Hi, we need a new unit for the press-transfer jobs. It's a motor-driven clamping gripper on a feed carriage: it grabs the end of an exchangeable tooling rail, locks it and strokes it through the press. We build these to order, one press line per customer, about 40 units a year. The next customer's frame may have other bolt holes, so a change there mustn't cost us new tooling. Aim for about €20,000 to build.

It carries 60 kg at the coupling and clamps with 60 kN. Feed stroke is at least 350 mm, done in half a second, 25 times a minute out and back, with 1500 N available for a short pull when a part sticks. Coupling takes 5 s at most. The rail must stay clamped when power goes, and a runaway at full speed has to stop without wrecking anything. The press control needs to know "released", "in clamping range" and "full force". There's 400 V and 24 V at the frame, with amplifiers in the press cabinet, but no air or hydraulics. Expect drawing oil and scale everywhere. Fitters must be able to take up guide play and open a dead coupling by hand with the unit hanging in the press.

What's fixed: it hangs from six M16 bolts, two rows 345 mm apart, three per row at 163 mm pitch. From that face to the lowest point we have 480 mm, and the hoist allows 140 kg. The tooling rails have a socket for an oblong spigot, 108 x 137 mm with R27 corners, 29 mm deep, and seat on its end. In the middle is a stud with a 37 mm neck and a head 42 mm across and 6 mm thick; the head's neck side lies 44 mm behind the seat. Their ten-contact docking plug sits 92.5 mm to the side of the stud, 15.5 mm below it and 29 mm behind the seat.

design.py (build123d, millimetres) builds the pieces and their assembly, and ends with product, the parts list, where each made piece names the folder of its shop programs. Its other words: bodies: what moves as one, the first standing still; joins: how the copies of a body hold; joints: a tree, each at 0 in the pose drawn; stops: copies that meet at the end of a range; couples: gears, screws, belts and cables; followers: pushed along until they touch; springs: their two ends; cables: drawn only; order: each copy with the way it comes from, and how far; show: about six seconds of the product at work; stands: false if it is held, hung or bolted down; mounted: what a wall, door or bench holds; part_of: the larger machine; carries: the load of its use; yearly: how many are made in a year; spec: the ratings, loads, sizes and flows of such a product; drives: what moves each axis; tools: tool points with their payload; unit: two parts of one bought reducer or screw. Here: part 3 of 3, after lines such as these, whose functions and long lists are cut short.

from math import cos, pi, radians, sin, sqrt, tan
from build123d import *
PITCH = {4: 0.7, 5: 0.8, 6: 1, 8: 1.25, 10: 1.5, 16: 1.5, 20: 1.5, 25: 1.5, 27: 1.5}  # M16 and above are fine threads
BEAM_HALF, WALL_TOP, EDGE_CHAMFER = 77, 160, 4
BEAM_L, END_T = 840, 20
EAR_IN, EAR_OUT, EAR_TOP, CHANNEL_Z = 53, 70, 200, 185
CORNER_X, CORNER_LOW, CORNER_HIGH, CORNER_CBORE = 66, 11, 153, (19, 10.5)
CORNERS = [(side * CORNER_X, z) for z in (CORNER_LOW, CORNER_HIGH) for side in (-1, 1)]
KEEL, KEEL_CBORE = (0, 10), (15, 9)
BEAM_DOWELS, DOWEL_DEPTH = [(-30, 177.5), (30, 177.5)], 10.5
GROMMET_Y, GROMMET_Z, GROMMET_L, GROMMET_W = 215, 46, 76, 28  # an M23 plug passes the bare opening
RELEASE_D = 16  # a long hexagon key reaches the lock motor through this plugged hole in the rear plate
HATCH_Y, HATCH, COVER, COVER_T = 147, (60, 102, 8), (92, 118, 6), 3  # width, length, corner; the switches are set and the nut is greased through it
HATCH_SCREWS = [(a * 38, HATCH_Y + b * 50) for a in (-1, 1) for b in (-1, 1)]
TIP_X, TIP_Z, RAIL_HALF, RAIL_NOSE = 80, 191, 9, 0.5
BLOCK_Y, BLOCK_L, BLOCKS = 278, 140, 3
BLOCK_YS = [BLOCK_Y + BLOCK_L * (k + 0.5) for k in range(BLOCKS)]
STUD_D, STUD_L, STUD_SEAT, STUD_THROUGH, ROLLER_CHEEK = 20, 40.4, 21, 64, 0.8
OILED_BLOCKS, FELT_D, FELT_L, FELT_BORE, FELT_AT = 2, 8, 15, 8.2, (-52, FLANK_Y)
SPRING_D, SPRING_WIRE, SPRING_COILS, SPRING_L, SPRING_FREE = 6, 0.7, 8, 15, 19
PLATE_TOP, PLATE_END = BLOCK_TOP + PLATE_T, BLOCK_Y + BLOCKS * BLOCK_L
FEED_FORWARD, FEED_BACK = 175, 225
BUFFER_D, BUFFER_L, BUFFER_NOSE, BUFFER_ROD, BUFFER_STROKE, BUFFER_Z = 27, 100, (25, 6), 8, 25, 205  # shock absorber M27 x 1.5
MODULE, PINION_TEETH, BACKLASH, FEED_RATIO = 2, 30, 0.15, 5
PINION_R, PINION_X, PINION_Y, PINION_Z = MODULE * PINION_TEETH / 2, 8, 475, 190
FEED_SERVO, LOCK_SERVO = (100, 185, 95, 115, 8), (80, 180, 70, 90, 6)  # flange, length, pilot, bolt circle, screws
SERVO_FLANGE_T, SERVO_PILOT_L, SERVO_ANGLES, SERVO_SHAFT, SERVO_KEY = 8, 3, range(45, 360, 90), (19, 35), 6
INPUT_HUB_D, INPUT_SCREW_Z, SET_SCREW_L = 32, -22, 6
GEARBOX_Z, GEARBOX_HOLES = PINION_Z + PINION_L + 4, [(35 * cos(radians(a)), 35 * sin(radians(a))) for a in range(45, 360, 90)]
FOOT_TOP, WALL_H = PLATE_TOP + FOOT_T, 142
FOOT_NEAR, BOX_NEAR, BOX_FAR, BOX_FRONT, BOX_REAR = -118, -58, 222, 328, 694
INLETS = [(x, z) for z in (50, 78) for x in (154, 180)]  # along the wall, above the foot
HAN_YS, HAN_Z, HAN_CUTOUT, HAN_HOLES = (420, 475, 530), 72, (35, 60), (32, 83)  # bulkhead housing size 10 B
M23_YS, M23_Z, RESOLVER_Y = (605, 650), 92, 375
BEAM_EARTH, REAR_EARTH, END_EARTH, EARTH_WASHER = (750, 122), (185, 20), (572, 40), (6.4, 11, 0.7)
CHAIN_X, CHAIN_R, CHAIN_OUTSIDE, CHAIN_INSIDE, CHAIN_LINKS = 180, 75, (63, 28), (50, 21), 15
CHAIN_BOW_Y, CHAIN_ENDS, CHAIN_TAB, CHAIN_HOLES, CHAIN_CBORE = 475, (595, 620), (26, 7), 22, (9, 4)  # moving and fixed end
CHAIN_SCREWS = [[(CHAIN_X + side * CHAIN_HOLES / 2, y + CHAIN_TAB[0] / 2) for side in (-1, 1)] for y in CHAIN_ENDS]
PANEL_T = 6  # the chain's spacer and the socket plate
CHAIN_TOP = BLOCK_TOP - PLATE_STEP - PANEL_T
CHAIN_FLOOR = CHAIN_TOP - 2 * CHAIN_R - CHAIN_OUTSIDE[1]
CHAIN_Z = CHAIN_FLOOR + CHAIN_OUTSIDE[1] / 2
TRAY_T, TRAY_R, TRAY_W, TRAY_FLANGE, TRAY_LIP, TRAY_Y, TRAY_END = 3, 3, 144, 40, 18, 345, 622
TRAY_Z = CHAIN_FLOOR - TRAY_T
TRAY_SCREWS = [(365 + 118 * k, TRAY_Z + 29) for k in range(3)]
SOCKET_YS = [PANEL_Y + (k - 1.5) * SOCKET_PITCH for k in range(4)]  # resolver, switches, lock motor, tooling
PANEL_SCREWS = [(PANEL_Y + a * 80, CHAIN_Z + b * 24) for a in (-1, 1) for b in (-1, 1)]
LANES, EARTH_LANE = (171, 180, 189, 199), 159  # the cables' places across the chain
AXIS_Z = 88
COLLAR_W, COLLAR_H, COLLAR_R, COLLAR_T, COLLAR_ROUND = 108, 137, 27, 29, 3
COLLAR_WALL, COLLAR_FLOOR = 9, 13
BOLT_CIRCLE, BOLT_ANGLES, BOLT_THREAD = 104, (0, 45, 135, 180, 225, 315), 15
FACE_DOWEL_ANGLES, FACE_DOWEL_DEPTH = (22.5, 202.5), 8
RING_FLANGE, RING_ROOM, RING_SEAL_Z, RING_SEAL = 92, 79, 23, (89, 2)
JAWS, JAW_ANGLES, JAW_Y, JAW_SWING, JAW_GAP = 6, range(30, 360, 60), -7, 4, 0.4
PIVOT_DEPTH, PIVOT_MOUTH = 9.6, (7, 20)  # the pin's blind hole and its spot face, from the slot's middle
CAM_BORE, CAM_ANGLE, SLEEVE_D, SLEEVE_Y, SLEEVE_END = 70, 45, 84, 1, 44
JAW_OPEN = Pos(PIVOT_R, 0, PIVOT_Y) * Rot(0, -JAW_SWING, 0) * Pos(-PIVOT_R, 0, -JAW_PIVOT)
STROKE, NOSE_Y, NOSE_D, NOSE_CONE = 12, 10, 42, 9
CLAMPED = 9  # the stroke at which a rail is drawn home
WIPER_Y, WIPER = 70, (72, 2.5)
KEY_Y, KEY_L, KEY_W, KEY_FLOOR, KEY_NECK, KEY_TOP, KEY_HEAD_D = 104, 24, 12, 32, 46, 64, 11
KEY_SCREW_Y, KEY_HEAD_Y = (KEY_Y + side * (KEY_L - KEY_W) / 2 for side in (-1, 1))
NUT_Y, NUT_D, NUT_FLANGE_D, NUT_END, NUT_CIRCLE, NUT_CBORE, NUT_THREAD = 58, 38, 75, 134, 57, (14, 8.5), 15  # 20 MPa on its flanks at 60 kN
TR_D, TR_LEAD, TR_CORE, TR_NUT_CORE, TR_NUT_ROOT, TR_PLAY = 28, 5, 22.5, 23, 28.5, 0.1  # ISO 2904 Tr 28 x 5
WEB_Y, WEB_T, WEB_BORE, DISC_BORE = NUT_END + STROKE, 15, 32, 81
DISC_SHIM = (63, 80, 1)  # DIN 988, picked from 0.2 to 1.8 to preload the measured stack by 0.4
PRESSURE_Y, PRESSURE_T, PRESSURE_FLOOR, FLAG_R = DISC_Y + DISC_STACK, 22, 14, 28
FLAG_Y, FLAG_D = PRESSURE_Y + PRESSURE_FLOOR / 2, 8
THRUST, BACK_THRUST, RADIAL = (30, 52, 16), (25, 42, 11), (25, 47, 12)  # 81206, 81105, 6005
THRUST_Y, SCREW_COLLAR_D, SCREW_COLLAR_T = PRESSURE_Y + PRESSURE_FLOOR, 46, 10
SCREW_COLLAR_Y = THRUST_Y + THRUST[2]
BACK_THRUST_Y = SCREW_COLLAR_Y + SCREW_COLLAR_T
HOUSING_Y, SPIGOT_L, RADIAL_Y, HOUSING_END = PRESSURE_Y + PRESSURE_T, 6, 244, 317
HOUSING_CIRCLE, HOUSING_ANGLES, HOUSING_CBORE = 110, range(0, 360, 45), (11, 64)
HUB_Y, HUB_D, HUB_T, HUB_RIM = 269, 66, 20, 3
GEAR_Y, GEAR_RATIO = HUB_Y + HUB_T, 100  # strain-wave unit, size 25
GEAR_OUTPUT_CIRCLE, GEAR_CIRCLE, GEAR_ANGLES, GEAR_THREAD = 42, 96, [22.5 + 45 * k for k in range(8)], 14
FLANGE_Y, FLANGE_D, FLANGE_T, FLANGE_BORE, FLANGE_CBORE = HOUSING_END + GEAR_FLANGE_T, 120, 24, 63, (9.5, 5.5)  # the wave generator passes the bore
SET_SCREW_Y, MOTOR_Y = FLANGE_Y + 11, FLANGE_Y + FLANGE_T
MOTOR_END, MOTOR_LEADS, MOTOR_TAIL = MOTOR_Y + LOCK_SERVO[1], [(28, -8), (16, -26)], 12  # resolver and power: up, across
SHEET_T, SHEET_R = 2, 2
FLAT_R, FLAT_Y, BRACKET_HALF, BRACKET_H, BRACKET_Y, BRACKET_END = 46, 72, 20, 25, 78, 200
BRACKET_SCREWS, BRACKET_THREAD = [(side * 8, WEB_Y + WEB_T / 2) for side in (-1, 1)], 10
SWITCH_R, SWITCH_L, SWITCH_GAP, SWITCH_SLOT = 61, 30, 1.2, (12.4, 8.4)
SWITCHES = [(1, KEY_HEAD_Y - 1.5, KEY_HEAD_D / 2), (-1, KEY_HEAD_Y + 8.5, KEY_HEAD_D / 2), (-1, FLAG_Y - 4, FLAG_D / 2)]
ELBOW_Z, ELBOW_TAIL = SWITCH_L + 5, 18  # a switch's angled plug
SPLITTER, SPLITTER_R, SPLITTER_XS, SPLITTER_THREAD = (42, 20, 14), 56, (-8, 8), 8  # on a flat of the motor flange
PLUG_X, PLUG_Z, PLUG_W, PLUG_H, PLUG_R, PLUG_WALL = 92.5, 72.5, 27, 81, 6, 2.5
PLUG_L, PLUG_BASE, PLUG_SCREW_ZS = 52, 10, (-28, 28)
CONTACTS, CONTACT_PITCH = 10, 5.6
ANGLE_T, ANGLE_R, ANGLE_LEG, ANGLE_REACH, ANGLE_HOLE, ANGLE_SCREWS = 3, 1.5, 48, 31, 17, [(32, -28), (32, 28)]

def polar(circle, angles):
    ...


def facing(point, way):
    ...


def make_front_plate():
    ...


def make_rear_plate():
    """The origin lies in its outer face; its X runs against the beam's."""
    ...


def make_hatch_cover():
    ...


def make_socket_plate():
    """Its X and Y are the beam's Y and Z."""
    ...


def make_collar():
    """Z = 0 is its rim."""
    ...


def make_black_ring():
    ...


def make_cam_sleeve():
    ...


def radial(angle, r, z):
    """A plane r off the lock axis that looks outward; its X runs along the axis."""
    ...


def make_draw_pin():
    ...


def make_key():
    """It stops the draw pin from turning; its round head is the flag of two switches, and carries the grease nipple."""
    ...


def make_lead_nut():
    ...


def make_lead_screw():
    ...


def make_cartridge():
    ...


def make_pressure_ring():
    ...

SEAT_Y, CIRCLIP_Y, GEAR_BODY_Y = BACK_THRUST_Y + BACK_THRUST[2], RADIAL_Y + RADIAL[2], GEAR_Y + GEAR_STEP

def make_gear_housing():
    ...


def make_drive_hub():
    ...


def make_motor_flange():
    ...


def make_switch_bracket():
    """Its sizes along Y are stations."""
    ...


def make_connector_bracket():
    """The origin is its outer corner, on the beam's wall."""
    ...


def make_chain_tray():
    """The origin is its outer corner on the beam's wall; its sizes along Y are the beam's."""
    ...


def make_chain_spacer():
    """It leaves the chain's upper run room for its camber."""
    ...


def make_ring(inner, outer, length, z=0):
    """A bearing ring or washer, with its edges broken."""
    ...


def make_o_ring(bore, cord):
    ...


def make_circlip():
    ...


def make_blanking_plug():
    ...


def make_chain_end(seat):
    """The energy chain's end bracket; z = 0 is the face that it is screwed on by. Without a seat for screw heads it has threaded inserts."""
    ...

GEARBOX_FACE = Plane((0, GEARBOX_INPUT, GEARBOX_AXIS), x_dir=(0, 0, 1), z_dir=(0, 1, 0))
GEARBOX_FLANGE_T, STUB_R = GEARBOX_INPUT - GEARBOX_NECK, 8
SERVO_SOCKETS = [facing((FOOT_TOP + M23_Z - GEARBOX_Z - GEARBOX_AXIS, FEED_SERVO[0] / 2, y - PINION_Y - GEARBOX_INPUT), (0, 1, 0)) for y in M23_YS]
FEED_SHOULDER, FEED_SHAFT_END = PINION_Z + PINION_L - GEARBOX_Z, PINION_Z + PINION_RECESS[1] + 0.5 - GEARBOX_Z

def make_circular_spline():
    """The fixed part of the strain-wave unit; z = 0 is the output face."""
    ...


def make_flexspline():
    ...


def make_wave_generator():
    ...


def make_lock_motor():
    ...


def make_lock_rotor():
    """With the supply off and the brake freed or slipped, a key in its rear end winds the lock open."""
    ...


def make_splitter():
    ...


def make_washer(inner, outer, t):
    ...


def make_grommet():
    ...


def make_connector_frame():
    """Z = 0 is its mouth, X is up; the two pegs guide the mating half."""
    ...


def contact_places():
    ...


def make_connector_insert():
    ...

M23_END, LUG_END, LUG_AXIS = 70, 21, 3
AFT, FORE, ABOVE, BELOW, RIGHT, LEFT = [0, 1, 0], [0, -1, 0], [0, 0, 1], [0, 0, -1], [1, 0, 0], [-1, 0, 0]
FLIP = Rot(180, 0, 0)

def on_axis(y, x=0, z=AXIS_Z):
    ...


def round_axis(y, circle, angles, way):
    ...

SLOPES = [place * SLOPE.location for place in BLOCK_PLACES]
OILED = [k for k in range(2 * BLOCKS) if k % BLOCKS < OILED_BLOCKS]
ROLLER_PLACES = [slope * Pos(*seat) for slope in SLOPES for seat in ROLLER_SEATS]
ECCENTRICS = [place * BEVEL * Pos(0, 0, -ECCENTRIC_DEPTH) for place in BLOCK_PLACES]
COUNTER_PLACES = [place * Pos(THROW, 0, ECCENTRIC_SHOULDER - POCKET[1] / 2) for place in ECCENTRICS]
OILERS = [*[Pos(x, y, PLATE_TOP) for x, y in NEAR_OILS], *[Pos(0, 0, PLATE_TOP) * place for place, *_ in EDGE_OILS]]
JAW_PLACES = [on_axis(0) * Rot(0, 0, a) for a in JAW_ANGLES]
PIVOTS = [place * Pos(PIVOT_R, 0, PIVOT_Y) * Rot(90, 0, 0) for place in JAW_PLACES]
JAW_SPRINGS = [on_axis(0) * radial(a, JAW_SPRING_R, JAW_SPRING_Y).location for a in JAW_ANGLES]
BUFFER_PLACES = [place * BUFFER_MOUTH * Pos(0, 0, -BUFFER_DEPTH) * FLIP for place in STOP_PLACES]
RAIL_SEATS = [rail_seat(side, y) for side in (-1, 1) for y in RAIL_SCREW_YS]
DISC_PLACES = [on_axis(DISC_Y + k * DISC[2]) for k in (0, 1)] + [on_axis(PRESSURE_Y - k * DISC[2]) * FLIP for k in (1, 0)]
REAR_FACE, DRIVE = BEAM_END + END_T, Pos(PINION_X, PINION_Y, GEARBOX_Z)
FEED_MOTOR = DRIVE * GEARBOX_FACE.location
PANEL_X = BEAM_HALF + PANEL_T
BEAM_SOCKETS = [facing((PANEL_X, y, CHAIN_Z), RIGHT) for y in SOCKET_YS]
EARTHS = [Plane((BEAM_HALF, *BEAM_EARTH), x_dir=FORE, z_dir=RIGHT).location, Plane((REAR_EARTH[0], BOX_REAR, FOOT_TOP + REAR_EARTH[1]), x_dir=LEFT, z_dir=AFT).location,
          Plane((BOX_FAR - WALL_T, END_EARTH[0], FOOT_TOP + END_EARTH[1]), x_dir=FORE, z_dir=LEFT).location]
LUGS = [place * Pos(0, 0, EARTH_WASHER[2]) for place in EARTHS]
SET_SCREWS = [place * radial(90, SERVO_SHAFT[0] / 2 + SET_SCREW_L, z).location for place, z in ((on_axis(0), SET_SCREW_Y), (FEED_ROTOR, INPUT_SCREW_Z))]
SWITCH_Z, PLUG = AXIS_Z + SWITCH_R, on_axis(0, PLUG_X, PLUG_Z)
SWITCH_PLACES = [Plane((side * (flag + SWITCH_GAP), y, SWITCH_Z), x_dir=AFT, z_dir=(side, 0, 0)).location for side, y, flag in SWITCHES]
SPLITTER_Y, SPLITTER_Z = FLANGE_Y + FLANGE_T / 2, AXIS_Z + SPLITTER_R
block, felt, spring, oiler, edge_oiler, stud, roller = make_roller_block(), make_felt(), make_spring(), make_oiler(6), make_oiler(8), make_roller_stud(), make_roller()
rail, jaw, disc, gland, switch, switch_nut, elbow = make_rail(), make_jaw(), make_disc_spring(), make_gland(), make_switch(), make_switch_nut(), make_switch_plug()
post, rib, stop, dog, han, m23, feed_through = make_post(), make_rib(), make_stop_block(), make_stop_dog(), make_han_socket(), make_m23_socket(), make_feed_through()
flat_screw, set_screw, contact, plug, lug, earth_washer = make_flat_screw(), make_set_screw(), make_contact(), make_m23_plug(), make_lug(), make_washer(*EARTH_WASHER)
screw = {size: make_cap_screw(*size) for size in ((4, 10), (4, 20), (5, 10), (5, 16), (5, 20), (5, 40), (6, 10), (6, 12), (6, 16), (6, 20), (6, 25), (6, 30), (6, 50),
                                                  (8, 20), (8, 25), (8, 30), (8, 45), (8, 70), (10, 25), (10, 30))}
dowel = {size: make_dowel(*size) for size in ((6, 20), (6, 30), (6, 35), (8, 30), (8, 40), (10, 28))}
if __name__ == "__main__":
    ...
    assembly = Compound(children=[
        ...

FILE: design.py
        Pos(0, 0, CHANNEL_Z) * make_hatch_cover(),  # Hatch cover-1
        *[Pos(x, y, CHANNEL_Z + COVER_T) * flat_screw for x, y in HATCH_SCREWS],  # Hatch screw
        Location() * make_front_plate(),  # Front plate-1
        *[facing((x, CORNER_CBORE[1], z), FORE) * screw[10, 30] for x, z in CORNERS],  # Front screw
        facing((KEEL[0], KEEL_CBORE[1], KEEL[1]), FORE) * screw[8, 25],  # Keel screw-1
        *[facing((x, END_T - 10, z), AFT) * dowel[6, 20] for x, z in BEAM_DOWELS],  # Beam dowel
        Pos(0, REAR_FACE, 0) * Rot(0, 0, 180) * make_rear_plate(),  # Rear plate-1
        *[facing((x, REAR_FACE - CORNER_CBORE[1], z), AFT) * screw[10, 30] for x, z in CORNERS],  # Rear screw
        on_axis(REAR_FACE) * make_blanking_plug(),  # Release plug-1
        Pos(BEAM_HALF, 0, 0) * Plane.YZ.location * make_socket_plate(),  # Socket plate-1
        *[facing((PANEL_X, y, z), RIGHT) * screw[5, 16] for y, z in PANEL_SCREWS],  # Panel screw
        *[place * feed_through for place in BEAM_SOCKETS],  # Beam socket
        *[place * plug for place in BEAM_SOCKETS],  # Beam plug
        *[place * Pos(0, 0, -PANEL_T) * FLIP * plug for place in BEAM_SOCKETS],  # Inner plug
        Pos(BEAM_HALF, 0, TRAY_Z) * make_chain_tray(),  # Chain tray-1
        *[facing((BEAM_HALF + TRAY_T, y, z), RIGHT) * screw[6, 12] for y, z in TRAY_SCREWS],  # Tray screw
        Pos(CHAIN_X, CHAIN_SCREWS[0][0][1], CHAIN_FLOOR) * make_chain_end(None),  # Energy chain moving end-1
        Pos(CHAIN_X, CHAIN_SCREWS[1][0][1], CHAIN_TOP) * FLIP * make_chain_end(CHAIN_CBORE),  # Energy chain fixed end-1
        *[facing((x, y, TRAY_Z), BELOW) * screw[5, 10] for x, y in CHAIN_SCREWS[0]],  # Chain screw
        Pos(0, 0, CHAIN_TOP) * make_chain_spacer(),  # Chain spacer-1
        *[facing((x, y, CHAIN_TOP - CHAIN_TAB[1] + CHAIN_CBORE[1]), BELOW) * screw[5, 20] for x, y in CHAIN_SCREWS[1]],  # Spacer screw
        *[place * earth_washer for place in EARTHS],  # Earth washer
        *[place * lug for place in LUGS],  # Earth lug
        *[place * Pos(0, 0, 1) * screw[6, 10] for place in LUGS],  # Earth screw
        on_axis(-COLLAR_T) * make_collar(),  # Collar-1
        *[place * screw[8, 45] for place in round_axis(-COLLAR_FLOOR, BOLT_CIRCLE, BOLT_ANGLES, FORE)],  # Collar screw
        *[place * dowel[6, 35] for place in round_axis((END_T - 35) / 2, BOLT_CIRCLE, FACE_DOWEL_ANGLES, AFT)],  # Collar dowel
        on_axis(-COLLAR_FLOOR) * make_black_ring(),  # Black ring-1
        on_axis(RING_SEAL_Z - COLLAR_FLOOR) * make_o_ring(*RING_SEAL),  # Ring seal-1
        on_axis(SLEEVE_Y) * make_cam_sleeve(),  # Cam sleeve-1
        *[place * JAW_OPEN * jaw for place in JAW_PLACES],  # Jaw
        *[place * Pos(0, 0, -PIVOT_DEPTH) * dowel[6, 30] for place in PIVOTS],  # Jaw pin
        *[place * spring for place in JAW_SPRINGS],  # Jaw spring
        on_axis(NOSE_Y) * make_draw_pin(),  # Draw pin-1
        on_axis(WIPER_Y) * make_o_ring(*WIPER),  # Wiper-1
        on_axis(0) * radial(0, KEY_FLOOR, KEY_Y).location * make_key(),  # Key-1
        Pos(0, KEY_SCREW_Y, AXIS_Z + KEY_NECK) * screw[6, 25],  # Key screw-1
        Pos(0, KEY_HEAD_Y, AXIS_Z + KEY_TOP) * oiler,  # Grease nipple-1
        on_axis(NUT_Y) * make_lead_nut(),  # Lead nut-1
        *[place * screw[8, 20] for place in round_axis(NUT_END - NUT_CBORE[1], NUT_CIRCLE, JAW_ANGLES, AFT)],  # Nut screw
        on_axis(NUT_Y) * make_lead_screw(),  # Lead screw-1
        on_axis(END_T) * make_cartridge(),  # Cartridge-1
        on_axis(WEB_Y + WEB_T) * make_washer(*DISC_SHIM),  # Disc shim-1
        *[place * disc for place in DISC_PLACES],  # Disc spring
        on_axis(PRESSURE_Y) * make_pressure_ring(),  # Pressure ring-1
        Pos(0, FLAG_Y, AXIS_Z + FLAG_R) * dowel[8, 40],  # Force flag-1
        on_axis(THRUST_Y) * make_ring(THRUST[0] + 2, THRUST[1], THRUST[2] - 4.5),  # Thrust bearing-1
        on_axis(SCREW_COLLAR_Y) * make_ring(THRUST[0], THRUST[1], 4.5, -4.5),  # Thrust washer-1
        on_axis(BACK_THRUST_Y) * make_ring(BACK_THRUST[0], BACK_THRUST[1], 3.5),  # Release washer-1
        on_axis(BACK_THRUST_Y) * make_ring(BACK_THRUST[0] + 1, BACK_THRUST[1], BACK_THRUST[2] - 3.5, 3.5),  # Release bearing-1
        on_axis(RADIAL_Y) * make_ring(RADIAL[0], 32, RADIAL[2]),  # Inner ring-1
        on_axis(RADIAL_Y) * make_ring(32.05, RADIAL[1], RADIAL[2]),  # Outer ring-1
        on_axis(CIRCLIP_Y) * make_circlip(),  # Circlip-1
        on_axis(HOUSING_Y) * make_gear_housing(),  # Gear housing-1
        *[place * screw[6, 50] for place in round_axis(HOUSING_END - HOUSING_CBORE[1], HOUSING_CIRCLE, HOUSING_ANGLES, AFT)],  # Housing screw
        on_axis(HUB_Y) * make_drive_hub(),  # Drive hub-1
        *[place * screw[8, 30] for place in round_axis(HUB_Y, GEAR_OUTPUT_CIRCLE, GEAR_ANGLES, FORE)],  # Hub screw
        on_axis(GEAR_Y) * make_circular_spline(),  # Circular spline-1
        on_axis(GEAR_Y) * make_flexspline(),  # Flexspline-1
        on_axis(GEAR_Y) * make_wave_generator(),  # Wave generator-1
        *[place * set_screw for place in SET_SCREWS],  # Set screw
        on_axis(FLANGE_Y) * make_motor_flange(),  # Motor flange-1
        *[place * screw[5, 40] for place in round_axis(MOTOR_Y - FLANGE_CBORE[1], GEAR_CIRCLE, GEAR_ANGLES, AFT)],  # Gear screw
        on_axis(MOTOR_Y) * make_lock_motor(),  # Lock motor-1
        on_axis(MOTOR_Y) * make_lock_rotor(),  # Lock rotor-1
        *[place * screw[6, 20] for place in round_axis(MOTOR_Y + SERVO_FLANGE_T, LOCK_SERVO[3], SERVO_ANGLES, AFT)],  # Motor screw
        Pos(0, 0, AXIS_Z + FLAT_R) * make_switch_bracket(),  # Switch bracket-1
        *[Pos(x, y, AXIS_Z + FLAT_R + SHEET_T) * screw[5, 10] for x, y in BRACKET_SCREWS],  # Bracket screw
        *[place * switch for place in SWITCH_PLACES],  # Switch
        *[place * elbow for place in SWITCH_PLACES],  # Switch plug
        Pos(0, SPLITTER_Y, SPLITTER_Z) * make_splitter(),  # Splitter-1
        *[Pos(x, SPLITTER_Y, SPLITTER_Z + SPLITTER[2]) * screw[4, 20] for x in SPLITTER_XS],  # Splitter screw
        *[facing((side * x, y, SWITCH_Z), (side, 0, 0)) * switch_nut for x in (BRACKET_HALF - SHEET_T - 4, BRACKET_HALF) for side, y, _ in SWITCHES],  # Switch nut
        Pos(BEAM_HALF, PLUG_L, PLUG_Z) * make_connector_bracket(),  # Connector bracket-1
        *[facing((BEAM_HALF + ANGLE_T, PLUG_L + y, PLUG_Z + z), RIGHT) * screw[6, 12] for y, z in ANGLE_SCREWS],  # Angle screw
        PLUG * make_connector_frame(),  # Connector frame-1
        PLUG * make_connector_insert(),  # Connector insert-1
        *[PLUG * Pos(0, 5, -1) * place * contact for place in contact_places()],  # Contact
        *[PLUG * Pos(z, 0, PLUG_L + ANGLE_T) * screw[5, 10] for z in PLUG_SCREW_ZS],  # Connector screw
        PLUG * Pos(0, 0, PLUG_L + ANGLE_T) * gland,  # Connector gland-1
        Pos(BEAM_HALF, GROMMET_Y, GROMMET_Z) * Plane.YZ.location * make_grommet(),  # Grommet-1
    ])


def every(name, count, first=1):
    return [f"{name}-{k}" for k in range(first, first + count)]


def made(folder, material, finish, **more):
    return {"folder": folder, "material": material, "finish": finish, **more}


def bought(name, finish, grams, **more):
    return {"bought": name, "finish": finish, "grams": grams, **more}


def thread(male, d, pitch, start, end):
    return {"male": male, "d": d, "pitch": pitch, "from": list(start), "to": list(end)}


def put(copies, way, travel=60, **more):
    return {"put": [copies] if isinstance(copies, str) else copies, "from": list(way), "travel": travel, **more}


def axis_of(place):
    return list(Plane(place).z_dir)


def spring_ends(place):
    return list(place.position), list((place * Pos(0, 0, SPRING_L)).position)


YELLOW, BRIGHT, BLACK = "#d9a912 paint", "aluminium", "blackened steel"
S235, CRMO, AL5052, AL6061, AL7075 = "mild steel S235", "alloy steel 42CrMo4", "aluminium 5052-H32", "aluminium 6061-T6", "aluminium 7075-T6"
CAM_FOLLOWER = "needle cam follower KR 47 PP, 47 x 24, stud M20 x 1.5"
YOKE_ROLLER = "yoke track roller NUTR 2052, 20 x 52 x 25"
SHOCK_ABSORBER = "hydraulic shock absorber M27 x 1.5, stroke 25, 320 J, with return spring"
FEED_MOTOR_TYPE = "AC servo motor 400 V 1.5 kW, 4.8 N m at 3000 rpm, flange 100, with holding brake and absolute encoder"
GEARBOX = f"right-angle planetary gearbox size 80, {FEED_RATIO}:1"
REDUCER = f"high-torque strain wave reducer unit size 25, {GEAR_RATIO}:1, 204 N m repeated peak, with cross-roller output bearing"
LOCK_MOTOR = "AC servo motor 400 V 0.75 kW, 2.4 N m at 3000 rpm, 5000 rpm at most, flange 80, with spring-set holding brake 2.5 N m, resolver and rear hexagon socket"
CHAIN = f"energy chain {CHAIN_INSIDE[0]} x {CHAIN_INSIDE[1]} inside, bend radius {CHAIN_R}, {CHAIN_LINKS} links, with strain-relief combs"
CONNECTOR = "docking connector 10 + PE, 24 V 10 A"
SCREWS = {"M4x10": ["Socket screw"], "M4x20": ["Splitter screw"], "M5x10": ["Bracket screw", "Connector screw", "Cover screw", "Chain screw"], "M5x16": ["Rail screw", "Panel screw"],
          "M5x20": ["Spacer screw"], "M5x40": ["Gear screw"], "M6x10": ["Earth screw"], "M6x12": ["Angle screw", "Tray screw"], "M6x16": ["Gearbox screw", "Mount screw"],
          "M6x20": ["Motor screw"], "M6x25": ["Dog screw", "Key screw"], "M6x30": ["Rack screw"], "M6x50": ["Housing screw"], "M8x20": ["Nut screw", "Pinion screw", "Servo screw"],
          "M8x25": ["Block screw", "Keel screw"], "M8x30": ["Hub screw"], "M8x45": ["Collar screw"], "M8x70": ["Eccentric screw"], "M10x25": ["Foot screw"],
          "M10x30": ["Front screw", "Rear screw", "Stop screw"]}
BRIGHT_SCREWS = ("Collar screw", "Keel screw", "Rail screw", "Eccentric screw", "Earth screw")
DOWELS = {"Beam dowel": "6x20", "Rack dowel": "6x20", "Collar dowel": "6x35", "Block dowel": "8x30", "Force flag": "8x40", "Foot dowel": "10x28", "Stop dowel": "10x28"}
M23_MALE, M23_FEMALE = thread(True, 23, 1, (0, 0, 26), (0, 0, 14)), thread(False, 23, 1, (0, 0, 16), (0, 0, 26))
ROLLERS = len(ROLLER_PLACES)
WALLS = ["Front wall-1", "Side wall-1", "Rear wall-1", "End wall-1"]
LOCK_AXIS = {"at": [0, NUT_Y, AXIS_Z], "axis": AFT}


def block_steps(k):
    slope, bevel, n = axis_of(SLOPES[k]), axis_of(ECCENTRICS[k]), k + 1
    return {"group": f"block {n}", "steps": [
        {"put": [f"Roller block-{n}"]}, put([f"Counter ring-{n}", f"Counter roller-{n}"], slope), put(f"Eccentric-{n}", bevel, 90), put(f"Eccentric screw-{n}", bevel, 100),
        *[put(f"{name}-{OILED.index(k) + 1}", slope) for name in ("Felt spring", "Felt") if k in OILED],
        *[put([f"Roller stud-{r}", f"Roller-{r}"], slope) for r in (2 * k + 1, 2 * k + 2)], put(f"Block dowel-{n}", ABOVE)]}


def stop_steps(n):
    return {"group": f"stop {n}", "steps": [{"put": [f"Stop block-{n}"]}, put(f"Stop dowel-{n}", ABOVE), put([f"Buffer-{n}", f"Buffer rod-{n}"], axis_of(BUFFER_PLACES[n - 1] * FLIP), 130)]}


def earth_steps(n):
    return [put(f"{name}-{n}", axis_of(EARTHS[n - 1]), 30) for name in ("Earth washer", "Earth lug", "Earth screw")]


def lug_end(body, k, way):
    """The wire in a lug's barrel; way: 1 where it starts, -1 where it ends."""
    return [[body, list((LUGS[k] * Pos(x, 0, LUG_AXIS)).position), list(Plane(LUGS[k]).x_dir * way)] for x in (LUG_END - 8, LUG_END)[::way]]


def through_chain(x, start=CHAIN_ENDS[0] + CHAIN_TAB[0], end=PLATE_END):
    """From the chain's moving end round its bow to its fixed end."""
    top = CHAIN_Z + 2 * CHAIN_R
    return [["beam", [x, start, CHAIN_Z], FORE], ["beam", [x, CHAIN_BOW_Y, CHAIN_Z], FORE], ["carrier", [x, CHAIN_BOW_Y - CHAIN_R, CHAIN_Z + CHAIN_R], ABOVE],
            ["carrier", [x, CHAIN_BOW_Y, top], AFT], ["carrier", [x, end, top], AFT]]


def chain_cable(k, d, finish, socket_y, socket_z, socket_l=14):
    """From its plug on the beam through the chain and a gland to a socket of the carrier."""
    lane, y, (x, z), top = LANES[k], SOCKET_YS[k], INLETS[k], CHAIN_Z + 2 * CHAIN_R
    tail, z, bend = PANEL_X + M23_END, FOOT_TOP + z, BOX_FAR - socket_l - x
    return {"d": d, "finish": finish, "through": [
        *[["beam", [tail + dx, y, CHAIN_Z], RIGHT] for dx in (-20, 0)], ["beam", [lane, y + tail - lane, CHAIN_Z], FORE], *through_chain(lane),
        ["carrier", [lane, BOX_REAR + 30, top], AFT], ["carrier", [(lane + x) / 2, BOX_REAR + 30 + (z - top) / 2, (top + z) / 2], ABOVE], ["carrier", [x, BOX_REAR + 30, z], FORE],
        ["carrier", [x, socket_y + bend, z], FORE], ["carrier", [x + bend, socket_y, FOOT_TOP + socket_z], RIGHT]]}


def to_socket(k):
    """A lead's end inside the beam. It keeps off the lock's axis, and is long enough to draw the socket plate out and undo the plug."""
    tail, bend = BEAM_HALF - M23_END, 21 + 10 * k
    return [["beam", [tail - bend, SOCKET_YS[0] - 40, CHAIN_Z], AFT], ["beam", [tail - bend, SOCKET_YS[k] - bend, CHAIN_Z], AFT],
            *[["beam", [tail + dx, SOCKET_YS[k], CHAIN_Z], RIGHT] for dx in (0, 20)]]


def motor_lead(n, k, d, finish):
    up, x = MOTOR_LEADS[n]
    return {"d": d, "finish": finish, "through": [["beam", [x, MOTOR_END + MOTOR_TAIL, AXIS_Z + up], AFT], *to_socket(k)]}


def switch_lead(k, lane, entry):
    side, y, flag = SWITCHES[k]
    return {"d": 3, "finish": "grey rubber", "through": [
        ["beam", [side * (flag + SWITCH_GAP + ELBOW_Z), y + ELBOW_TAIL, SWITCH_Z], AFT], ["beam", [side * 36, y + ELBOW_TAIL + 36, SWITCH_Z + lane], AFT],
        ["beam", [entry, SPLITTER_Y - SPLITTER[1] / 2, SPLITTER_Z + 10], AFT]]}


def servo_cable(y, d, finish):
    tail = PINION_X + FEED_SERVO[0] / 2 + M23_END
    return {"d": d, "finish": finish, "through": [["carrier", [x, y, FOOT_TOP + M23_Z], RIGHT] for x in (tail - 20, BOX_FAR - 10)]}


product = {
    "name": "Gripper-rail carrier with motorised six-jaw coupling",
    "yearly": 40,
    "pieces": {
        "Carrier plate": made("carrier_plate", "structural steel S355", "nickel plated steel"),
        "Carrier foot": made("carrier_foot", S235, YELLOW),
        "Carrier top": made("carrier_top", S235, YELLOW),
        "Front wall": made("front_wall", S235, YELLOW),
        "Rear wall": made("rear_wall", S235, YELLOW),
        "Side wall": made("side_wall", S235, YELLOW),
        "End wall": made("end_wall", S235, YELLOW),
        "Post": made("post", S235, YELLOW),
        "Rib": made("rib", S235, YELLOW),
        "Front channel": made("front_channel", S235, YELLOW),
        "Service cover": made("service_cover", S235, YELLOW),
        "Roller block": made("roller_block", AL7075, BRIGHT),
        "Eccentric": made("eccentric", CRMO, "steel"),
        "Felt": made("felt", "felt", "grey felt"),
        "Felt spring": made("spring", "spring steel", "steel"),
        "Jaw spring": made("spring", "spring steel", "steel"),
        "Stop block": made("stop_block", AL6061, "dark grey paint"),
        "Drive mount": made("drive_mount", AL7075, BRIGHT),
        "Pinion": made("pinion", "case-hardening steel 16MnCr5", "steel"),
        "Beam": made("beam", "aluminium 6063-T6", "grey anodised aluminium"),
        "Rail": made("rail", "bearing steel 100Cr6", "polished steel"),
        "Stop dog": made("stop_dog", "steel C45", BLACK),
        "Front plate": made("front_plate", AL7075, BRIGHT),
        "Rear plate": made("rear_plate", AL6061, BRIGHT),
        "Hatch cover": made("hatch_cover", AL5052, BRIGHT),
        "Socket plate": made("socket_plate", AL5052, BRIGHT),
        "Chain tray": made("chain_tray", AL5052, BRIGHT),
        "Chain spacer": made("chain_spacer", AL5052, BRIGHT),
        "Collar": made("collar", AL7075, BRIGHT),
        "Black ring": made("black_ring", CRMO, BLACK),
        "Cam sleeve": made("cam_sleeve", "bearing steel 100Cr6", "steel"),
        "Jaw": made("jaw", CRMO, "steel"),
        "Draw pin": made("draw_pin", CRMO, "steel"),
        "Key": made("key", CRMO, "steel"),
        "Lead nut": made("lead_nut", "phosphor bronze", "bronze"),
        "Lead screw": made("lead_screw", CRMO, "steel"),
        "Cartridge": made("cartridge", "steel C45", BLACK),
        "Pressure ring": made("pressure_ring", CRMO, "steel"),
        "Gear housing": made("gear_housing", AL6061, BRIGHT),
        "Drive hub": made("drive_hub", CRMO, "steel"),
        "Motor flange": made("motor_flange", AL6061, BRIGHT),
        "Switch bracket": made("switch_bracket", "steel DC01", "zinc steel"),
        "Connector bracket": made("connector_bracket", "steel DC01", "zinc steel"),
        **{name: {"bought": f"ISO4762 {size}", "finish": "zinc steel" if name in BRIGHT_SCREWS else BLACK} for size, names in SCREWS.items() for name in names},
        **{name: {"bought": f"ISO2338 {size}"} for name, size in DOWELS.items()},
        "Hatch screw": {"bought": "ISO10642 M4x12"},
        "Set screw": {"bought": f"ISO4026 M4x{SET_SCREW_L}"},
        "Jaw pin": bought("hardened pull dowel DIN 7979 D 6 m6 x 30, with air flat", "steel", 6, material="bearing steel 100Cr6"),
        "Earth lug": bought("ring cable lug DIN 46234 6-6, for protective earth", "chrome", 2, material="copper"),
        "Earth washer": bought("toothed lock washer DIN 6798 A 6.4", "zinc steel", 0.4, material="spring steel"),
        "Pinion washer": bought("large washer DIN 9021 8.4 x 24 x 2", "zinc steel", 6),
        "Disc shim": bought("shim ring DIN 988 63 x 80", "steel", 15, material="spring steel"),
        "Roller stud": bought(CAM_FOLLOWER, "steel", 190, threads=[thread(True, STUD_D, 1.5, (0, 0, 21 - STUD_L), (0, 0, -STUD_L))]),
        "Roller": bought(CAM_FOLLOWER, "polished steel", 196),
        "Counter ring": bought(YOKE_ROLLER, "steel", 70),
        "Counter roller": bought(YOKE_ROLLER, "polished steel", 245),
        **{name: bought(f"lubricating nipple DIN 71412 A M{d}", "zinc steel", d / 2, threads=[thread(True, d, PITCH[d], (0, 0, 0), (0, 0, -5.5))])
           for name, d in (("Oiler", 6), ("Edge oiler", 8), ("Grease nipple", 6))},
        "Oil brush": bought("lubricating brush 6.5, M6", "brass", 12, threads=[thread(True, 6, 1, (0, 0, 0), (0, 0, -4.5))]),
        "Buffer": bought(SHOCK_ABSORBER, BLACK, 300, threads=[thread(True, BUFFER_D, PITCH[BUFFER_D], (0, 0, 10 - BUFFER_L), (0, 0, -BUFFER_NOSE[1]))]),
        "Buffer rod": bought(SHOCK_ABSORBER, "chrome", 28),
        "Rack": bought("hardened rack, module 2, 24 x 24 x 500", "steel", 2000),
        "Feed gearbox": bought(GEARBOX, "black paint", 3500, threads=[
            *[thread(False, 6, 1, (x, y, 0), (x, y, 12)) for x, y in GEARBOX_HOLES],
            *[thread(False, 8, 1.25, *(GEARBOX_FACE.from_local_coords((x, y, z)) for z in (0, -GEARBOX_FLANGE_T))) for x, y in polar(FEED_SERVO[3], SERVO_ANGLES)]]),
        "Feed shaft": bought(GEARBOX, "steel", 450, threads=[thread(False, 8, 1.25, (0, 0, FEED_SHAFT_END), (0, 0, FEED_SHAFT_END + 22))]),
        "Feed input": bought(GEARBOX, "steel", 220, threads=[thread(False, 4, 0.7, (0, INPUT_HUB_D / 2, INPUT_SCREW_Z), (0, SERVO_SHAFT[0] / 2, INPUT_SCREW_Z))]),
        "Feed motor": bought(FEED_MOTOR_TYPE, "black paint", 4200, threads=[thread(True, 23, 1, *((place * Pos(0, 0, z)).position for z in (26, 14))) for place in SERVO_SOCKETS]),
        "Feed rotor": bought(FEED_MOTOR_TYPE, "steel", 1500),
        "Ring seal": {"bought": "ORING 89x2", "material": "rubber NBR"},
        "Wiper": {"bought": "ORING 72x2.5", "material": "rubber NBR"},
        "Disc spring": bought("disc spring DIN 2093 A 80 x 41 x 5, free height 6.7", BLACK, 145),
        "Thrust bearing": bought("cylindrical roller thrust bearing 81206, 30 x 52 x 16", "steel", 85),
        "Thrust washer": bought("cylindrical roller thrust bearing 81206, 30 x 52 x 16", "steel", 45),
        "Release bearing": bought("cylindrical roller thrust bearing 81105, 25 x 42 x 11", "steel", 38),
        "Release washer": bought("cylindrical roller thrust bearing 81105, 25 x 42 x 11", "steel", 20),
        "Inner ring": {"bought": "BEARING 6005"},
        "Outer ring": {"bought": "BEARING 6005"},
        "Circlip": bought("circlip DIN 472 47 x 1.75", BLACK, 7, material="spring steel", flexible=True),
        "Circular spline": bought(REDUCER, "steel", 900),
        "Flexspline": bought(REDUCER, "steel", 420, threads=[thread(False, 8, 1.25, (x, y, 0), (x, y, 12)) for x, y in polar(GEAR_OUTPUT_CIRCLE, GEAR_ANGLES)]),
        "Wave generator": bought(REDUCER, "steel", 180, threads=[thread(False, 4, 0.7, (0, INPUT_HUB_D / 2, SET_SCREW_Y - GEAR_Y), (0, SERVO_SHAFT[0] / 2, SET_SCREW_Y - GEAR_Y))]),
        "Lock motor": bought(LOCK_MOTOR, "black paint", 2800),
        "Lock rotor": bought(LOCK_MOTOR, "steel", 950),
        "Switch": bought("inductive proximity switch M8 x 1, PNP, normally open, 10 to 30 V, range 2 mm, with plug end", "chrome", 12, threads=[thread(True, 8, 1, (0, 0, 0), (0, 0, SWITCH_L))]),
        "Switch nut": {"bought": "ISO4035 M8x1"},
        "Switch plug": bought("angled cable plug M8, 3 poles, keyed, 30 V 3 A", "black plastic", 6, threads=[thread(False, 8, 1, (0, 0, SWITCH_L - 6), (0, 0, SWITCH_L))]),
        "Splitter": bought("moulded sensor splitter, three leads to one trunk, 30 V 2 A", "black plastic", 25),
        "Release plug": bought("blanking plug M16 x 1.5", "chrome", 14, threads=[thread(True, RELEASE_D, PITCH[RELEASE_D], (0, 0, 0), (0, 0, -12))]),
        "Energy chain fixed end": bought(f"fixed bracket of {CHAIN}", "black plastic", 25, material="PA6-GF30"),
        "Energy chain moving end": bought(f"moving bracket of {CHAIN}", "black plastic", 28, material="PA6-GF30",
                                          threads=[thread(False, 5, 0.8, (side * CHAIN_HOLES / 2, 0, 0), (side * CHAIN_HOLES / 2, 0, CHAIN_TAB[1])) for side in (-1, 1)]),
        **{name: {"bought": "GLAND M16", "finish": "chrome"} for name in ("Carrier gland", "Connector gland")},

        "Grommet": bought("split oval cable grommet 76 x 28", "black rubber", 8, material="rubber NBR"),
        "Connector frame": bought(CONNECTOR, BRIGHT, 110, threads=[thread(False, d, PITCH[d], (z, 0, PLUG_L), (z, 0, PLUG_L - PLUG_BASE)) for d, z in ((16, 0), *[(5, z) for z in PLUG_SCREW_ZS])]),
        "Connector insert": bought(CONNECTOR, "black plastic", 45),
        "Contact": bought(CONNECTOR, "chrome", 3),
        "Switch socket": bought("bulkhead socket HAN 10 E, 500 V 16 A", "grey paint", 190),
        "Tooling socket": bought("bulkhead socket HAN 10 E, 500 V 16 A", "grey paint", 190),
        "Lock motor socket": bought("bulkhead socket HAN 3 HvE, 830 V 16 A", "grey paint", 190),
        "Servo power socket": bought("panel socket M23, 4 + 4 poles, 630 V 20 A", "chrome", 55, threads=[thread(True, 20, 1.5, (0, 0, 0), (0, 0, -10))]),
        "Beam socket": bought("wall feed-through M23, keyed inserts, 630 V 7 A", "chrome", 90,
                              threads=[thread(True, 25, 1.5, (0, 0, 0), (0, 0, -PANEL_T)), M23_MALE, thread(True, 23, 1, (0, 0, -PANEL_T - 26), (0, 0, -PANEL_T - 14))]),
        **{name: bought("cable plug M23 with strain relief, keyed inserts, 630 V 7 A", "chrome", 95, threads=[M23_FEMALE]) for name in ("Beam plug", "Inner plug")},
        "Servo plug": bought("cable plug M23 with strain relief, keyed inserts, 630 V 20 A", "chrome", 95, threads=[M23_FEMALE]),
        **{name: bought("panel socket M23, 12 poles, 60 V 7 A", "chrome", 50, threads=[thread(True, 20, 1.5, (0, 0, 0), (0, 0, -10))]) for name in ("Encoder socket", "Resolver socket")},
    },
    # Under full force the lead screw, its thrust bearings, the pressure ring and its flag move 2 mm forward on the disc springs, and
    # the felts follow the rails on their springs; all are listed without that travel
    "bodies": {
        "carrier": ["Carrier plate-1"],
        "beam": ["Beam-1", *every("Rail", 2), *every("Rail screw", 22), "Rack-1", *every("Rack screw", 4), *every("Rack dowel", 2), *every("Stop dog", 2), *every("Dog screw", 4),
                 "Front plate-1", *every("Front screw", 4), "Keel screw-1", *every("Beam dowel", 2), "Rear plate-1", *every("Rear screw", 4), "Release plug-1",
                 "Socket plate-1", *every("Panel screw", 4), *every("Beam socket", 4), *every("Beam plug", 4), *every("Inner plug", 4), "Chain tray-1", *every("Tray screw", 3),
                 "Energy chain moving end-1", *every("Chain screw", 2), "Earth washer-1", "Earth lug-1", "Earth screw-1", "Hatch cover-1", *every("Hatch screw", 4),
                 "Collar-1", *every("Collar screw", 6), *every("Collar dowel", 2), "Black ring-1", "Ring seal-1", "Cam sleeve-1", "Cartridge-1", "Disc shim-1", *every("Disc spring", 4),
                 "Pressure ring-1", "Force flag-1", "Thrust bearing-1", "Release bearing-1", "Outer ring-1", "Circlip-1", "Gear housing-1", *every("Housing screw", 8), "Circular spline-1",
                 "Motor flange-1", *every("Gear screw", 8), "Lock motor-1", *every("Motor screw", 4), "Switch bracket-1", *every("Bracket screw", 2), *every("Switch", 3),
                 *every("Switch nut", 6), *every("Switch plug", 3), "Splitter-1", *every("Splitter screw", 2),
                 "Connector bracket-1", *every("Angle screw", 2), "Connector frame-1", "Connector insert-1", *every("Contact", CONTACTS), *every("Connector screw", 2), "Connector gland-1", "Grommet-1"],
        "draw pin": ["Draw pin-1", "Wiper-1", "Key-1", "Key screw-1", "Grease nipple-1", "Lead nut-1", *every("Nut screw", 6), *every("Jaw pin", JAWS), *every("Jaw spring", JAWS)],
        "lead screw": ["Lead screw-1", "Thrust washer-1", "Release washer-1", "Inner ring-1", "Drive hub-1", *every("Hub screw", 8), "Flexspline-1"],
        "lock rotor": ["Lock rotor-1", "Wave generator-1", "Set screw-1"],
        "pinion": ["Pinion-1", "Feed shaft-1", "Pinion washer-1", "Pinion screw-1"],
        "feed rotor": ["Feed rotor-1", "Feed input-1", "Set screw-2"],
        **{f"buffer {n}": [f"Buffer rod-{n}"] for n in (1, 2)},
        **{f"jaw {n}": [f"Jaw-{n}"] for n in range(1, JAWS + 1)},
        **{f"roller {n}": [f"Roller-{n}"] for n in range(1, ROLLERS + 1)},
        **{f"counter roller {n}": [f"Counter roller-{n}"] for n in range(1, 2 * BLOCKS + 1)},
    },
    # The roller studs, the buffers and all screws but the earth screws are set with medium threadlocker
    "joins": [
        # the carrier's seams are MAG fillet welds
        *[[piece, plate, "weld"] for piece in WALLS + every("Post", 2) for plate in ("Carrier foot-1", "Carrier top-1")],
        *[[piece, "Front wall-1", "weld"] for piece in ["Side wall-1", "End wall-1", "Front channel-1", *every("Rib", 2)]],
        ["Side wall-1", "Rear wall-1", "weld"], ["End wall-1", "Rear wall-1", "weld"],
        *[[f"Block dowel-{n}", f"Roller block-{n}", "press"] for n in range(1, 2 * BLOCKS + 1)],
        *[[f"Stop dowel-{n}", f"Stop block-{n}", "press"] for n in (1, 2)],
        *[[pin, seat, "press"] for name, count, seat in (("Foot dowel", 2, "Carrier plate-1"), ("Rack dowel", 2, "Rack-1"), ("Beam dowel", 2, "Beam-1"), ("Collar dowel", 2, "Front plate-1"),
                                                        ("Jaw pin", JAWS, "Draw pin-1"), ("Force flag", 1, "Pressure ring-1")) for pin in every(name, count)],
    ],
    "joints": [
        {"name": "feed", "type": "slide", "on": "carrier", "moves": "beam", "at": [0, BLOCK_YS[1], TIP_Z], "axis": AFT, "range": [-FEED_FORWARD - BUFFER_STROKE, FEED_BACK + BUFFER_STROKE]},
        {"name": "lock", "type": "slide", "on": "beam", "moves": "draw pin", **LOCK_AXIS, "range": [0, STROKE]},
        {"name": "lead screw", "type": "hinge", "on": "beam", "moves": "lead screw", "at": [0, RADIAL_Y, AXIS_Z], "axis": AFT},
        {"name": "lock rotor", "type": "hinge", "on": "beam", "moves": "lock rotor", "at": [0, MOTOR_Y, AXIS_Z], "axis": AFT},
        {"name": "pinion", "type": "hinge", "on": "carrier", "moves": "pinion", "at": [PINION_X, PINION_Y, GEARBOX_Z], "axis": ABOVE},
        {"name": "feed rotor", "type": "hinge", "on": "carrier", "moves": "feed rotor", "at": list(FEED_MOTOR.position), "axis": AFT},
        *[{"name": f"buffer {n}", "type": "slide", "on": "carrier", "moves": f"buffer {n}", "at": list(place.position), "axis": axis_of(place), "range": [-BUFFER_STROKE, 0]}
          for n, place in enumerate(BUFFER_PLACES, 1)],
        *[{"name": f"jaw {n}", "type": "hinge", "on": "draw pin", "moves": f"jaw {n}", "at": list(place.position), "axis": axis_of(place), "range": [-JAW_SWING, 0]} for n, place in enumerate(PIVOTS, 1)],
        *[{"name": f"roller {n}", "type": "hinge", "on": "carrier", "moves": f"roller {n}", "at": list(place.position), "axis": axis_of(place)} for n, place in enumerate(ROLLER_PLACES, 1)],
        *[{"name": f"counter roller {n}", "type": "hinge", "on": "carrier", "moves": f"counter roller {n}", "at": list(place.position), "axis": axis_of(place)}
          for n, place in enumerate(COUNTER_PLACES, 1)],
    ],
    # The feed works between the buffers' tips. Each buffer takes beam, payload and rotor from full speed, with the motor still driving at its peak; behind its stroke the dog meets the block.
    # The lock's amplifier stops it short of both its ends.
    "stops": [
        {"joint": "feed", "at": FEED_BACK + BUFFER_STROKE, "between": ["Stop dog-1", "Stop block-1"]},
        {"joint": "feed", "at": -FEED_FORWARD - BUFFER_STROKE, "between": ["Stop dog-2", "Stop block-2"]},
        *[{"joint": f"buffer {n}", "at": at, "between": [f"Buffer rod-{n}", f"Buffer-{n}"]} for n in (1, 2) for at in (-BUFFER_STROKE, 0)],
        {"joint": "lock", "at": 0, "between": ["Draw pin-1", "Cam sleeve-1"]},
        {"joint": "lock", "at": STROKE, "between": ["Lead nut-1", "Cartridge-1"]},
    ],
    "couples": [
        {"follows": "pinion", "drive": "feed", "ratio": -180 / pi / PINION_R, "between": ["Pinion-1", "Rack-1"]},
        {"follows": "feed rotor", "drive": "pinion", "ratio": FEED_RATIO, "between": ["Feed input-1", "Feed shaft-1"], "unit": True},
        {"follows": "lead screw", "drive": "lock", "ratio": -360 / TR_LEAD, "between": ["Lead screw-1", "Lead nut-1"]},
        {"follows": "lock rotor", "drive": "lead screw", "ratio": -GEAR_RATIO, "between": ["Wave generator-1", "Flexspline-1"], "unit": True},
        *[{"follows": f"roller {n}", "drive": "feed", "friction": True, "between": [f"Roller-{n}", f"Rail-{1 + 2 * (n - 1) // ROLLERS}"]} for n in range(1, ROLLERS + 1)],
        *[{"follows": f"counter roller {n}", "drive": "feed", "friction": True, "between": [f"Counter roller-{n}", f"Rail-{1 + (n - 1) // BLOCKS}"]} for n in range(1, 2 * BLOCKS + 1)],
    ],
    "followers": [*[{"joint": f"jaw {n}", "between": [f"Jaw-{n}", "Cam sleeve-1"], "toward": 1} for n in range(1, JAWS + 1)],
                  *[{"joint": f"buffer {n}", "between": [f"Buffer rod-{n}", f"Stop dog-{n}"], "toward": 1} for n in (1, 2)]],
    "springs": [{"copy": f"Jaw spring-{n}", "from": ["draw pin", spring_ends(place)[0]], "to": [f"jaw {n}", spring_ends(place)[1]]} for n, place in enumerate(JAW_SPRINGS, 1)],
    # Feed: 4.8 N m x 5 x 0.94 on a pitch radius of 30. With the payload, 400 in 0.43 s takes 1100 N, which is 720 N rms at 30 strokes a minute.
    # Lock: 2.4 N m x 100 x 0.7 = 168 N m. On Tr 28 x 5, which locks itself, 60 kN takes 128 N m at a friction of 0.1 and 168 at 0.15.
    # Its amplifier limits the screw's torque to 190 N m when clamping (90 kN at most) and to 110 when releasing (52 kN on the front stop, which the 81105 bears).
    "drives": [
        {"joint": "feed", "by": ["Feed motor-1", "Feed rotor-1"], "rated": 750, "peak": 2250, "speed": 1880, "brake": True},
        {"joint": "lock", "by": ["Lock motor-1", "Lock rotor-1"], "rated": 60000, "peak": 90000, "speed": 3, "brake": True},
    ],
    "tools": [{"on": "Collar-1", "at": [0, -COLLAR_T, AXIS_Z], "payload_kg": 60}],
    # Supply, all from the press cabinet, where fuses, contactors, both servo amplifiers and the safety relay sit:
    #   400 V lock amplifier, 1.9 A, limited to 2.2 A, and 24 V 0.5 A for the brake > HAN 3 HvE > 4 G 0.75 + 2 x 0.34 > beam socket 3 > lock motor
    #   resolver, 7 V 0.05 A, and thermal sensor > M23 resolver socket > 4 x 2 x 0.14 > beam socket 1 > lock motor
    #   400 V feed amplifier, 3.5 A, 10.5 A peak, and 24 V 0.6 A for the brake > M23 power socket > 4 G 1.5 + 2 x 0.34 > servo plug 1 > feed motor
    #   encoder, 10 V 0.1 A > M23 encoder socket > 4 x 2 x 0.14 > servo plug 2 > feed motor
    #   24 V 0.2 A and three PNP inputs > HAN 10 E pins 1-3 force, 4-6 released, 7-9 clamping range > 9 x 0.25 > beam socket 2 > splitter > 3 x 0.14 each > switch plugs
    #   24 V 4 A and the tooling's signals > HAN 10 E > 11 G 0.5 > beam socket 4 > docking connector
    #   protective earth > HAN 3 HvE > lug 3 > welded carrier > lug 2 > 6 mm2 in the chain > lug 1 > beam; both motors have theirs in their cables
    # The press's stop button makes a stop of category 1: the feed amplifier brakes the beam, then both drives lose their torque and their brakes set. The lock stays shut.
    # If the power fails, the feed's brake and the buffers stop the beam.
    # Working strokes need the force and clamping-range signals. In tool-change mode the released signal allows the feed instead, at 0.25 m/s at most, to dock and to withdraw.
    # The lock runs only while the feed stands, for 4 s at a tool change, so its motor needs no air. The press's guard keeps hands from rollers, rack and chain.
    "cables": [
        motor_lead(0, 0, 6, "green rubber"), motor_lead(1, 2, 8, "orange rubber"),
        switch_lead(0, 5, 16), switch_lead(1, 11, 0), switch_lead(2, 3, -16),
        {"d": 7, "finish": "grey rubber", "through": [
            ["beam", [0, SPLITTER_Y + SPLITTER[1] / 2, SPLITTER_Z + 7], AFT], ["beam", [-24, MOTOR_END - 10, SPLITTER_Z], AFT], *to_socket(1)]},
        {"d": 9, "finish": "grey rubber", "through": [
            ["beam", [PLUG_X, PLUG_L - PLUG_BASE - 12, PLUG_Z], AFT], ["beam", [PLUG_X, PLUG_L + 32, PLUG_Z], AFT], ["beam", [88, GROMMET_Y - 52, GROMMET_Z], AFT],
            ["beam", [72, GROMMET_Y, GROMMET_Z], [-0.55, 0.83, 0]], ["beam", [57, GROMMET_Y + 52, GROMMET_Z - 4], AFT], ["beam", [57, MOTOR_END - 130, GROMMET_Z - 4], AFT],
            ["beam", [-40, MOTOR_END + 10, GROMMET_Z - 4], AFT], *to_socket(3)]},
        chain_cable(0, 6, "green rubber", RESOLVER_Y, HAN_Z, 10), chain_cable(1, 7, "grey rubber", HAN_YS[0], INLETS[1][1]),
        chain_cable(2, 8, "orange rubber", HAN_YS[1], INLETS[2][1]), chain_cable(3, 9, "grey rubber", HAN_YS[2], INLETS[3][1]),
        servo_cable(M23_YS[0], 9, "orange rubber"), servo_cable(M23_YS[1], 6, "green rubber"),
        {"d": 4, "finish": "yellow green rubber", "through": [
            ["carrier", [BOX_FAR - 14, HAN_YS[1], FOOT_TOP + HAN_Z - 22], LEFT], ["carrier", [BOX_FAR - 30, HAN_YS[1] + 20, FOOT_TOP + END_EARTH[1] + 3], AFT], *lug_end("carrier", 2, -1)]},
        {"d": 4, "finish": "yellow green rubber", "through": [
            *lug_end("beam", 0, 1), ["beam", [EARTH_LANE - 10, SOCKET_YS[0] - 35, CHAIN_Z + 25], FORE], *through_chain(EARTH_LANE),
            ["carrier", [EARTH_LANE - 25, BOX_REAR + 30, PLATE_TOP], ABOVE], *lug_end("carrier", 1, -1)]},
        *[{"d": CHAIN_OUTSIDE[1], "finish": "black plastic", "through": through_chain(CHAIN_X + side * (CHAIN_OUTSIDE[0] - CHAIN_OUTSIDE[1]) / 2, *CHAIN_ENDS)} for side in (-1, 1)],
    ],
    "order": [
        # each jaw comes down square on its spring; a band holds all six shut while the cam sleeve goes over them
        {"group": "draw pin", "steps": [
            {"put": ["Draw pin-1"]}, put("Wiper-1", AFT), put("Lead nut-1", AFT, 80), put(every("Nut screw", 6), AFT),
            *[step for n, (spring, pivot) in enumerate(zip(JAW_SPRINGS, PIVOTS), 1)
              for step in (put(f"Jaw spring-{n}", axis_of(spring)), put(f"Jaw-{n}", axis_of(spring)), put(f"Jaw pin-{n}", axis_of(pivot)))],
            put("Cam sleeve-1", FORE)]},
        {"group": "housing", "steps": [{"put": ["Gear housing-1"]}, put(["Inner ring-1", "Outer ring-1"], AFT, 90), put("Circlip-1", AFT, 90)]},
        {"group": "gear", "steps": [{"put": ["Circular spline-1", "Flexspline-1"]}, put("Drive hub-1", FORE), put(every("Hub screw", 8), FORE)]},
        {"group": "motor", "steps": [{"put": ["Lock motor-1", "Lock rotor-1"]}, put("Wave generator-1", FORE), put("Set screw-1", axis_of(SET_SCREWS[0]))]},
        {"group": "switches", "steps": [
            {"put": ["Switch bracket-1"]},
            *[step for n, (side, _, _) in enumerate(SWITCHES, 1)
              for step in (put(f"Switch nut-{n}", ABOVE), *[put(copy, [side, 0, 0]) for copy in (f"Switch-{n}", f"Switch nut-{n + 3}", f"Switch plug-{n}")])]]},
        {"group": "lock", "steps": [
            {"put": ["Cartridge-1"]}, put("@draw pin", FORE, 140), put("Key-1", ABOVE), put(["Key screw-1", "Grease nipple-1"], ABOVE),
            put("Disc shim-1", AFT), *[put(disc, AFT) for disc in every("Disc spring", 4)], put("Pressure ring-1", AFT), put("Force flag-1", ABOVE),
            put(["Thrust bearing-1", "Thrust washer-1"], AFT), put("Lead screw-1", AFT, 175, lead=TR_LEAD, at=LOCK_AXIS["at"]), put(["Release washer-1", "Release bearing-1"], AFT, 80),
            put("@housing", AFT, 100), put(every("Housing screw", 8), AFT, 130), put("@gear", AFT, 80), put("Motor flange-1", AFT), put(every("Gear screw", 8), AFT),
            put("@motor", AFT), put(every("Motor screw", 4), AFT, 220), put("@switches", ABOVE), put(every("Bracket screw", 2), ABOVE), put("Splitter-1", ABOVE), put(every("Splitter screw", 2), ABOVE),
            put("Front plate-1", FORE), put(every("Collar dowel", 2), FORE), {"group": "ring", "steps": [{"put": ["Black ring-1"]}, put("Ring seal-1", AFT)]}, put("@ring", FORE),
            put("Collar-1", FORE), put(every("Collar screw", 6), FORE)]},
        {"group": "connector", "steps": [
            {"put": ["Connector frame-1", "Connector insert-1", *every("Contact", CONTACTS)]}, put("Connector bracket-1", AFT), put(every("Connector screw", 2), AFT), put("Connector gland-1", AFT)]},
        # the leads' plugs are drawn out through the beam's opening and plugged in outside
        {"group": "sockets", "steps": [{"put": ["Socket plate-1"]}, put(every("Beam socket", 4), RIGHT), put(every("Inner plug", 4), LEFT)]},
        {"group": "rack", "steps": [{"put": ["Rack-1"]}, put(every("Rack dowel", 2), BELOW)]},
        *[block_steps(k) for k in range(2 * BLOCKS)], stop_steps(1), stop_steps(2),
        {"group": "guide", "steps": [
            {"put": ["Carrier plate-1"]}, put(every("Foot dowel", 2), ABOVE), *[put(f"@stop {n}", BELOW) for n in (1, 2)], put(every("Stop screw", 4), ABOVE), put("Oil brush-1", BELOW),
            *[step for n in range(1, 2 * BLOCKS + 1) for step in (put(f"@block {n}", BELOW, 100), put(every("Block screw", 4, 4 * n - 3), ABOVE))],
            *[put(copy, axis_of(place)) for copy, place in zip(every("Oiler", OILED_BLOCKS + 1) + every("Edge oiler", OILED_BLOCKS), OILERS)]]},
        {"group": "feed drive", "steps": [
            {"put": ["Feed gearbox-1", "Feed shaft-1", "Feed input-1"]}, put("Drive mount-1", BELOW, 80), put(every("Gearbox screw", 4), BELOW),
            put("Pinion-1", BELOW, 80), put("Pinion washer-1", BELOW), put("Pinion screw-1", BELOW)]},
        {"group": "carrier", "steps": [
            {"put": ["Carrier foot-1"]}, *[put(piece, ABOVE, 160) for piece in WALLS], put(every("Post", 2), ABOVE, 160), put([*every("Rib", 2), "Front channel-1"], FORE), put("Carrier top-1", ABOVE),
            put(every("Carrier gland", 4), AFT), put(["Switch socket-1", "Lock motor socket-1", "Tooling socket-1", "Servo power socket-1", "Encoder socket-1", "Resolver socket-1"], RIGHT),
            put(every("Socket screw", 12), RIGHT), *earth_steps(2), *earth_steps(3)]},
        {"put": ["Beam-1"]}, put(every("Beam dowel", 2), FORE), put("Grommet-1", RIGHT), put("@lock", FORE, 600), put([*every("Front screw", 4), "Keel screw-1"], FORE),
        put("Rail-1", LEFT), put(every("Rail screw", 11), axis_of(RAIL_SEATS[0]), 30), put("Rail-2", RIGHT), put(every("Rail screw", 11, 12), axis_of(RAIL_SEATS[-1]), 30),
        put("@rack", ABOVE), put(every("Rack screw", 4), ABOVE), put("Stop dog-1", ABOVE), put(every("Dog screw", 2), ABOVE),
        put("Rear plate-1", AFT), put([*every("Rear screw", 4), "Release plug-1"], AFT), put("@connector", RIGHT), put(every("Angle screw", 2), RIGHT),
        put("@sockets", RIGHT, 90), put(every("Panel screw", 4), RIGHT), put("Chain tray-1", RIGHT), put(every("Tray screw", 3), RIGHT), *earth_steps(1),
        put("Hatch cover-1", ABOVE), put(every("Hatch screw", 4), ABOVE),
        # the guide slides on as one with its eccentrics backed off; they are then turned until the counter rollers bear
        put("@guide", AFT, 620), put("Stop dog-2", ABOVE), put(every("Dog screw", 2, 3), ABOVE), put("@carrier", ABOVE, 180), put(every("Foot screw", 5), ABOVE, 200),
        put("@feed drive", ABOVE, 260), put(every("Mount screw", 4), ABOVE, 200), put(["Feed motor-1", "Feed rotor-1"], AFT, 200), put(every("Servo screw", 4), AFT, 220),
        put("Set screw-2", ABOVE, 100), put(every("Servo plug", 2), RIGHT, 20), put("Service cover-1", AFT), put(every("Cover screw", 4), AFT),
        put("Chain spacer-1", BELOW), put("Energy chain fixed end-1", BELOW), put(every("Spacer screw", 2), BELOW, 40), put("Energy chain moving end-1", ABOVE), put(every("Chain screw", 2), BELOW),
        put(every("Beam plug", 4), RIGHT),
    ],
    "show": [
        {"move": {"feed": -FEED_FORWARD}, "seconds": 1}, {"move": {"lock": CLAMPED}, "seconds": 1.5}, {"move": {"feed": FEED_BACK}, "seconds": 1.2},
        {"move": {"feed": -FEED_FORWARD}, "seconds": 1.2}, {"move": {"lock": 0}, "seconds": 1.2}, {"move": {"feed": 0}, "seconds": 0.8},
    ],
    "stands": False,
    "mounted": ["Carrier top-1"],
    "part_of": "press transfer",
    "carries": [{"on": ["Collar-1"], "newtons": 600}],
    "spec": {"grams": 126000, "volts": 400, "loads": [{"joint": "feed", "newtons": 1500}, {"joint": "lock", "newtons": 60000}]},
}
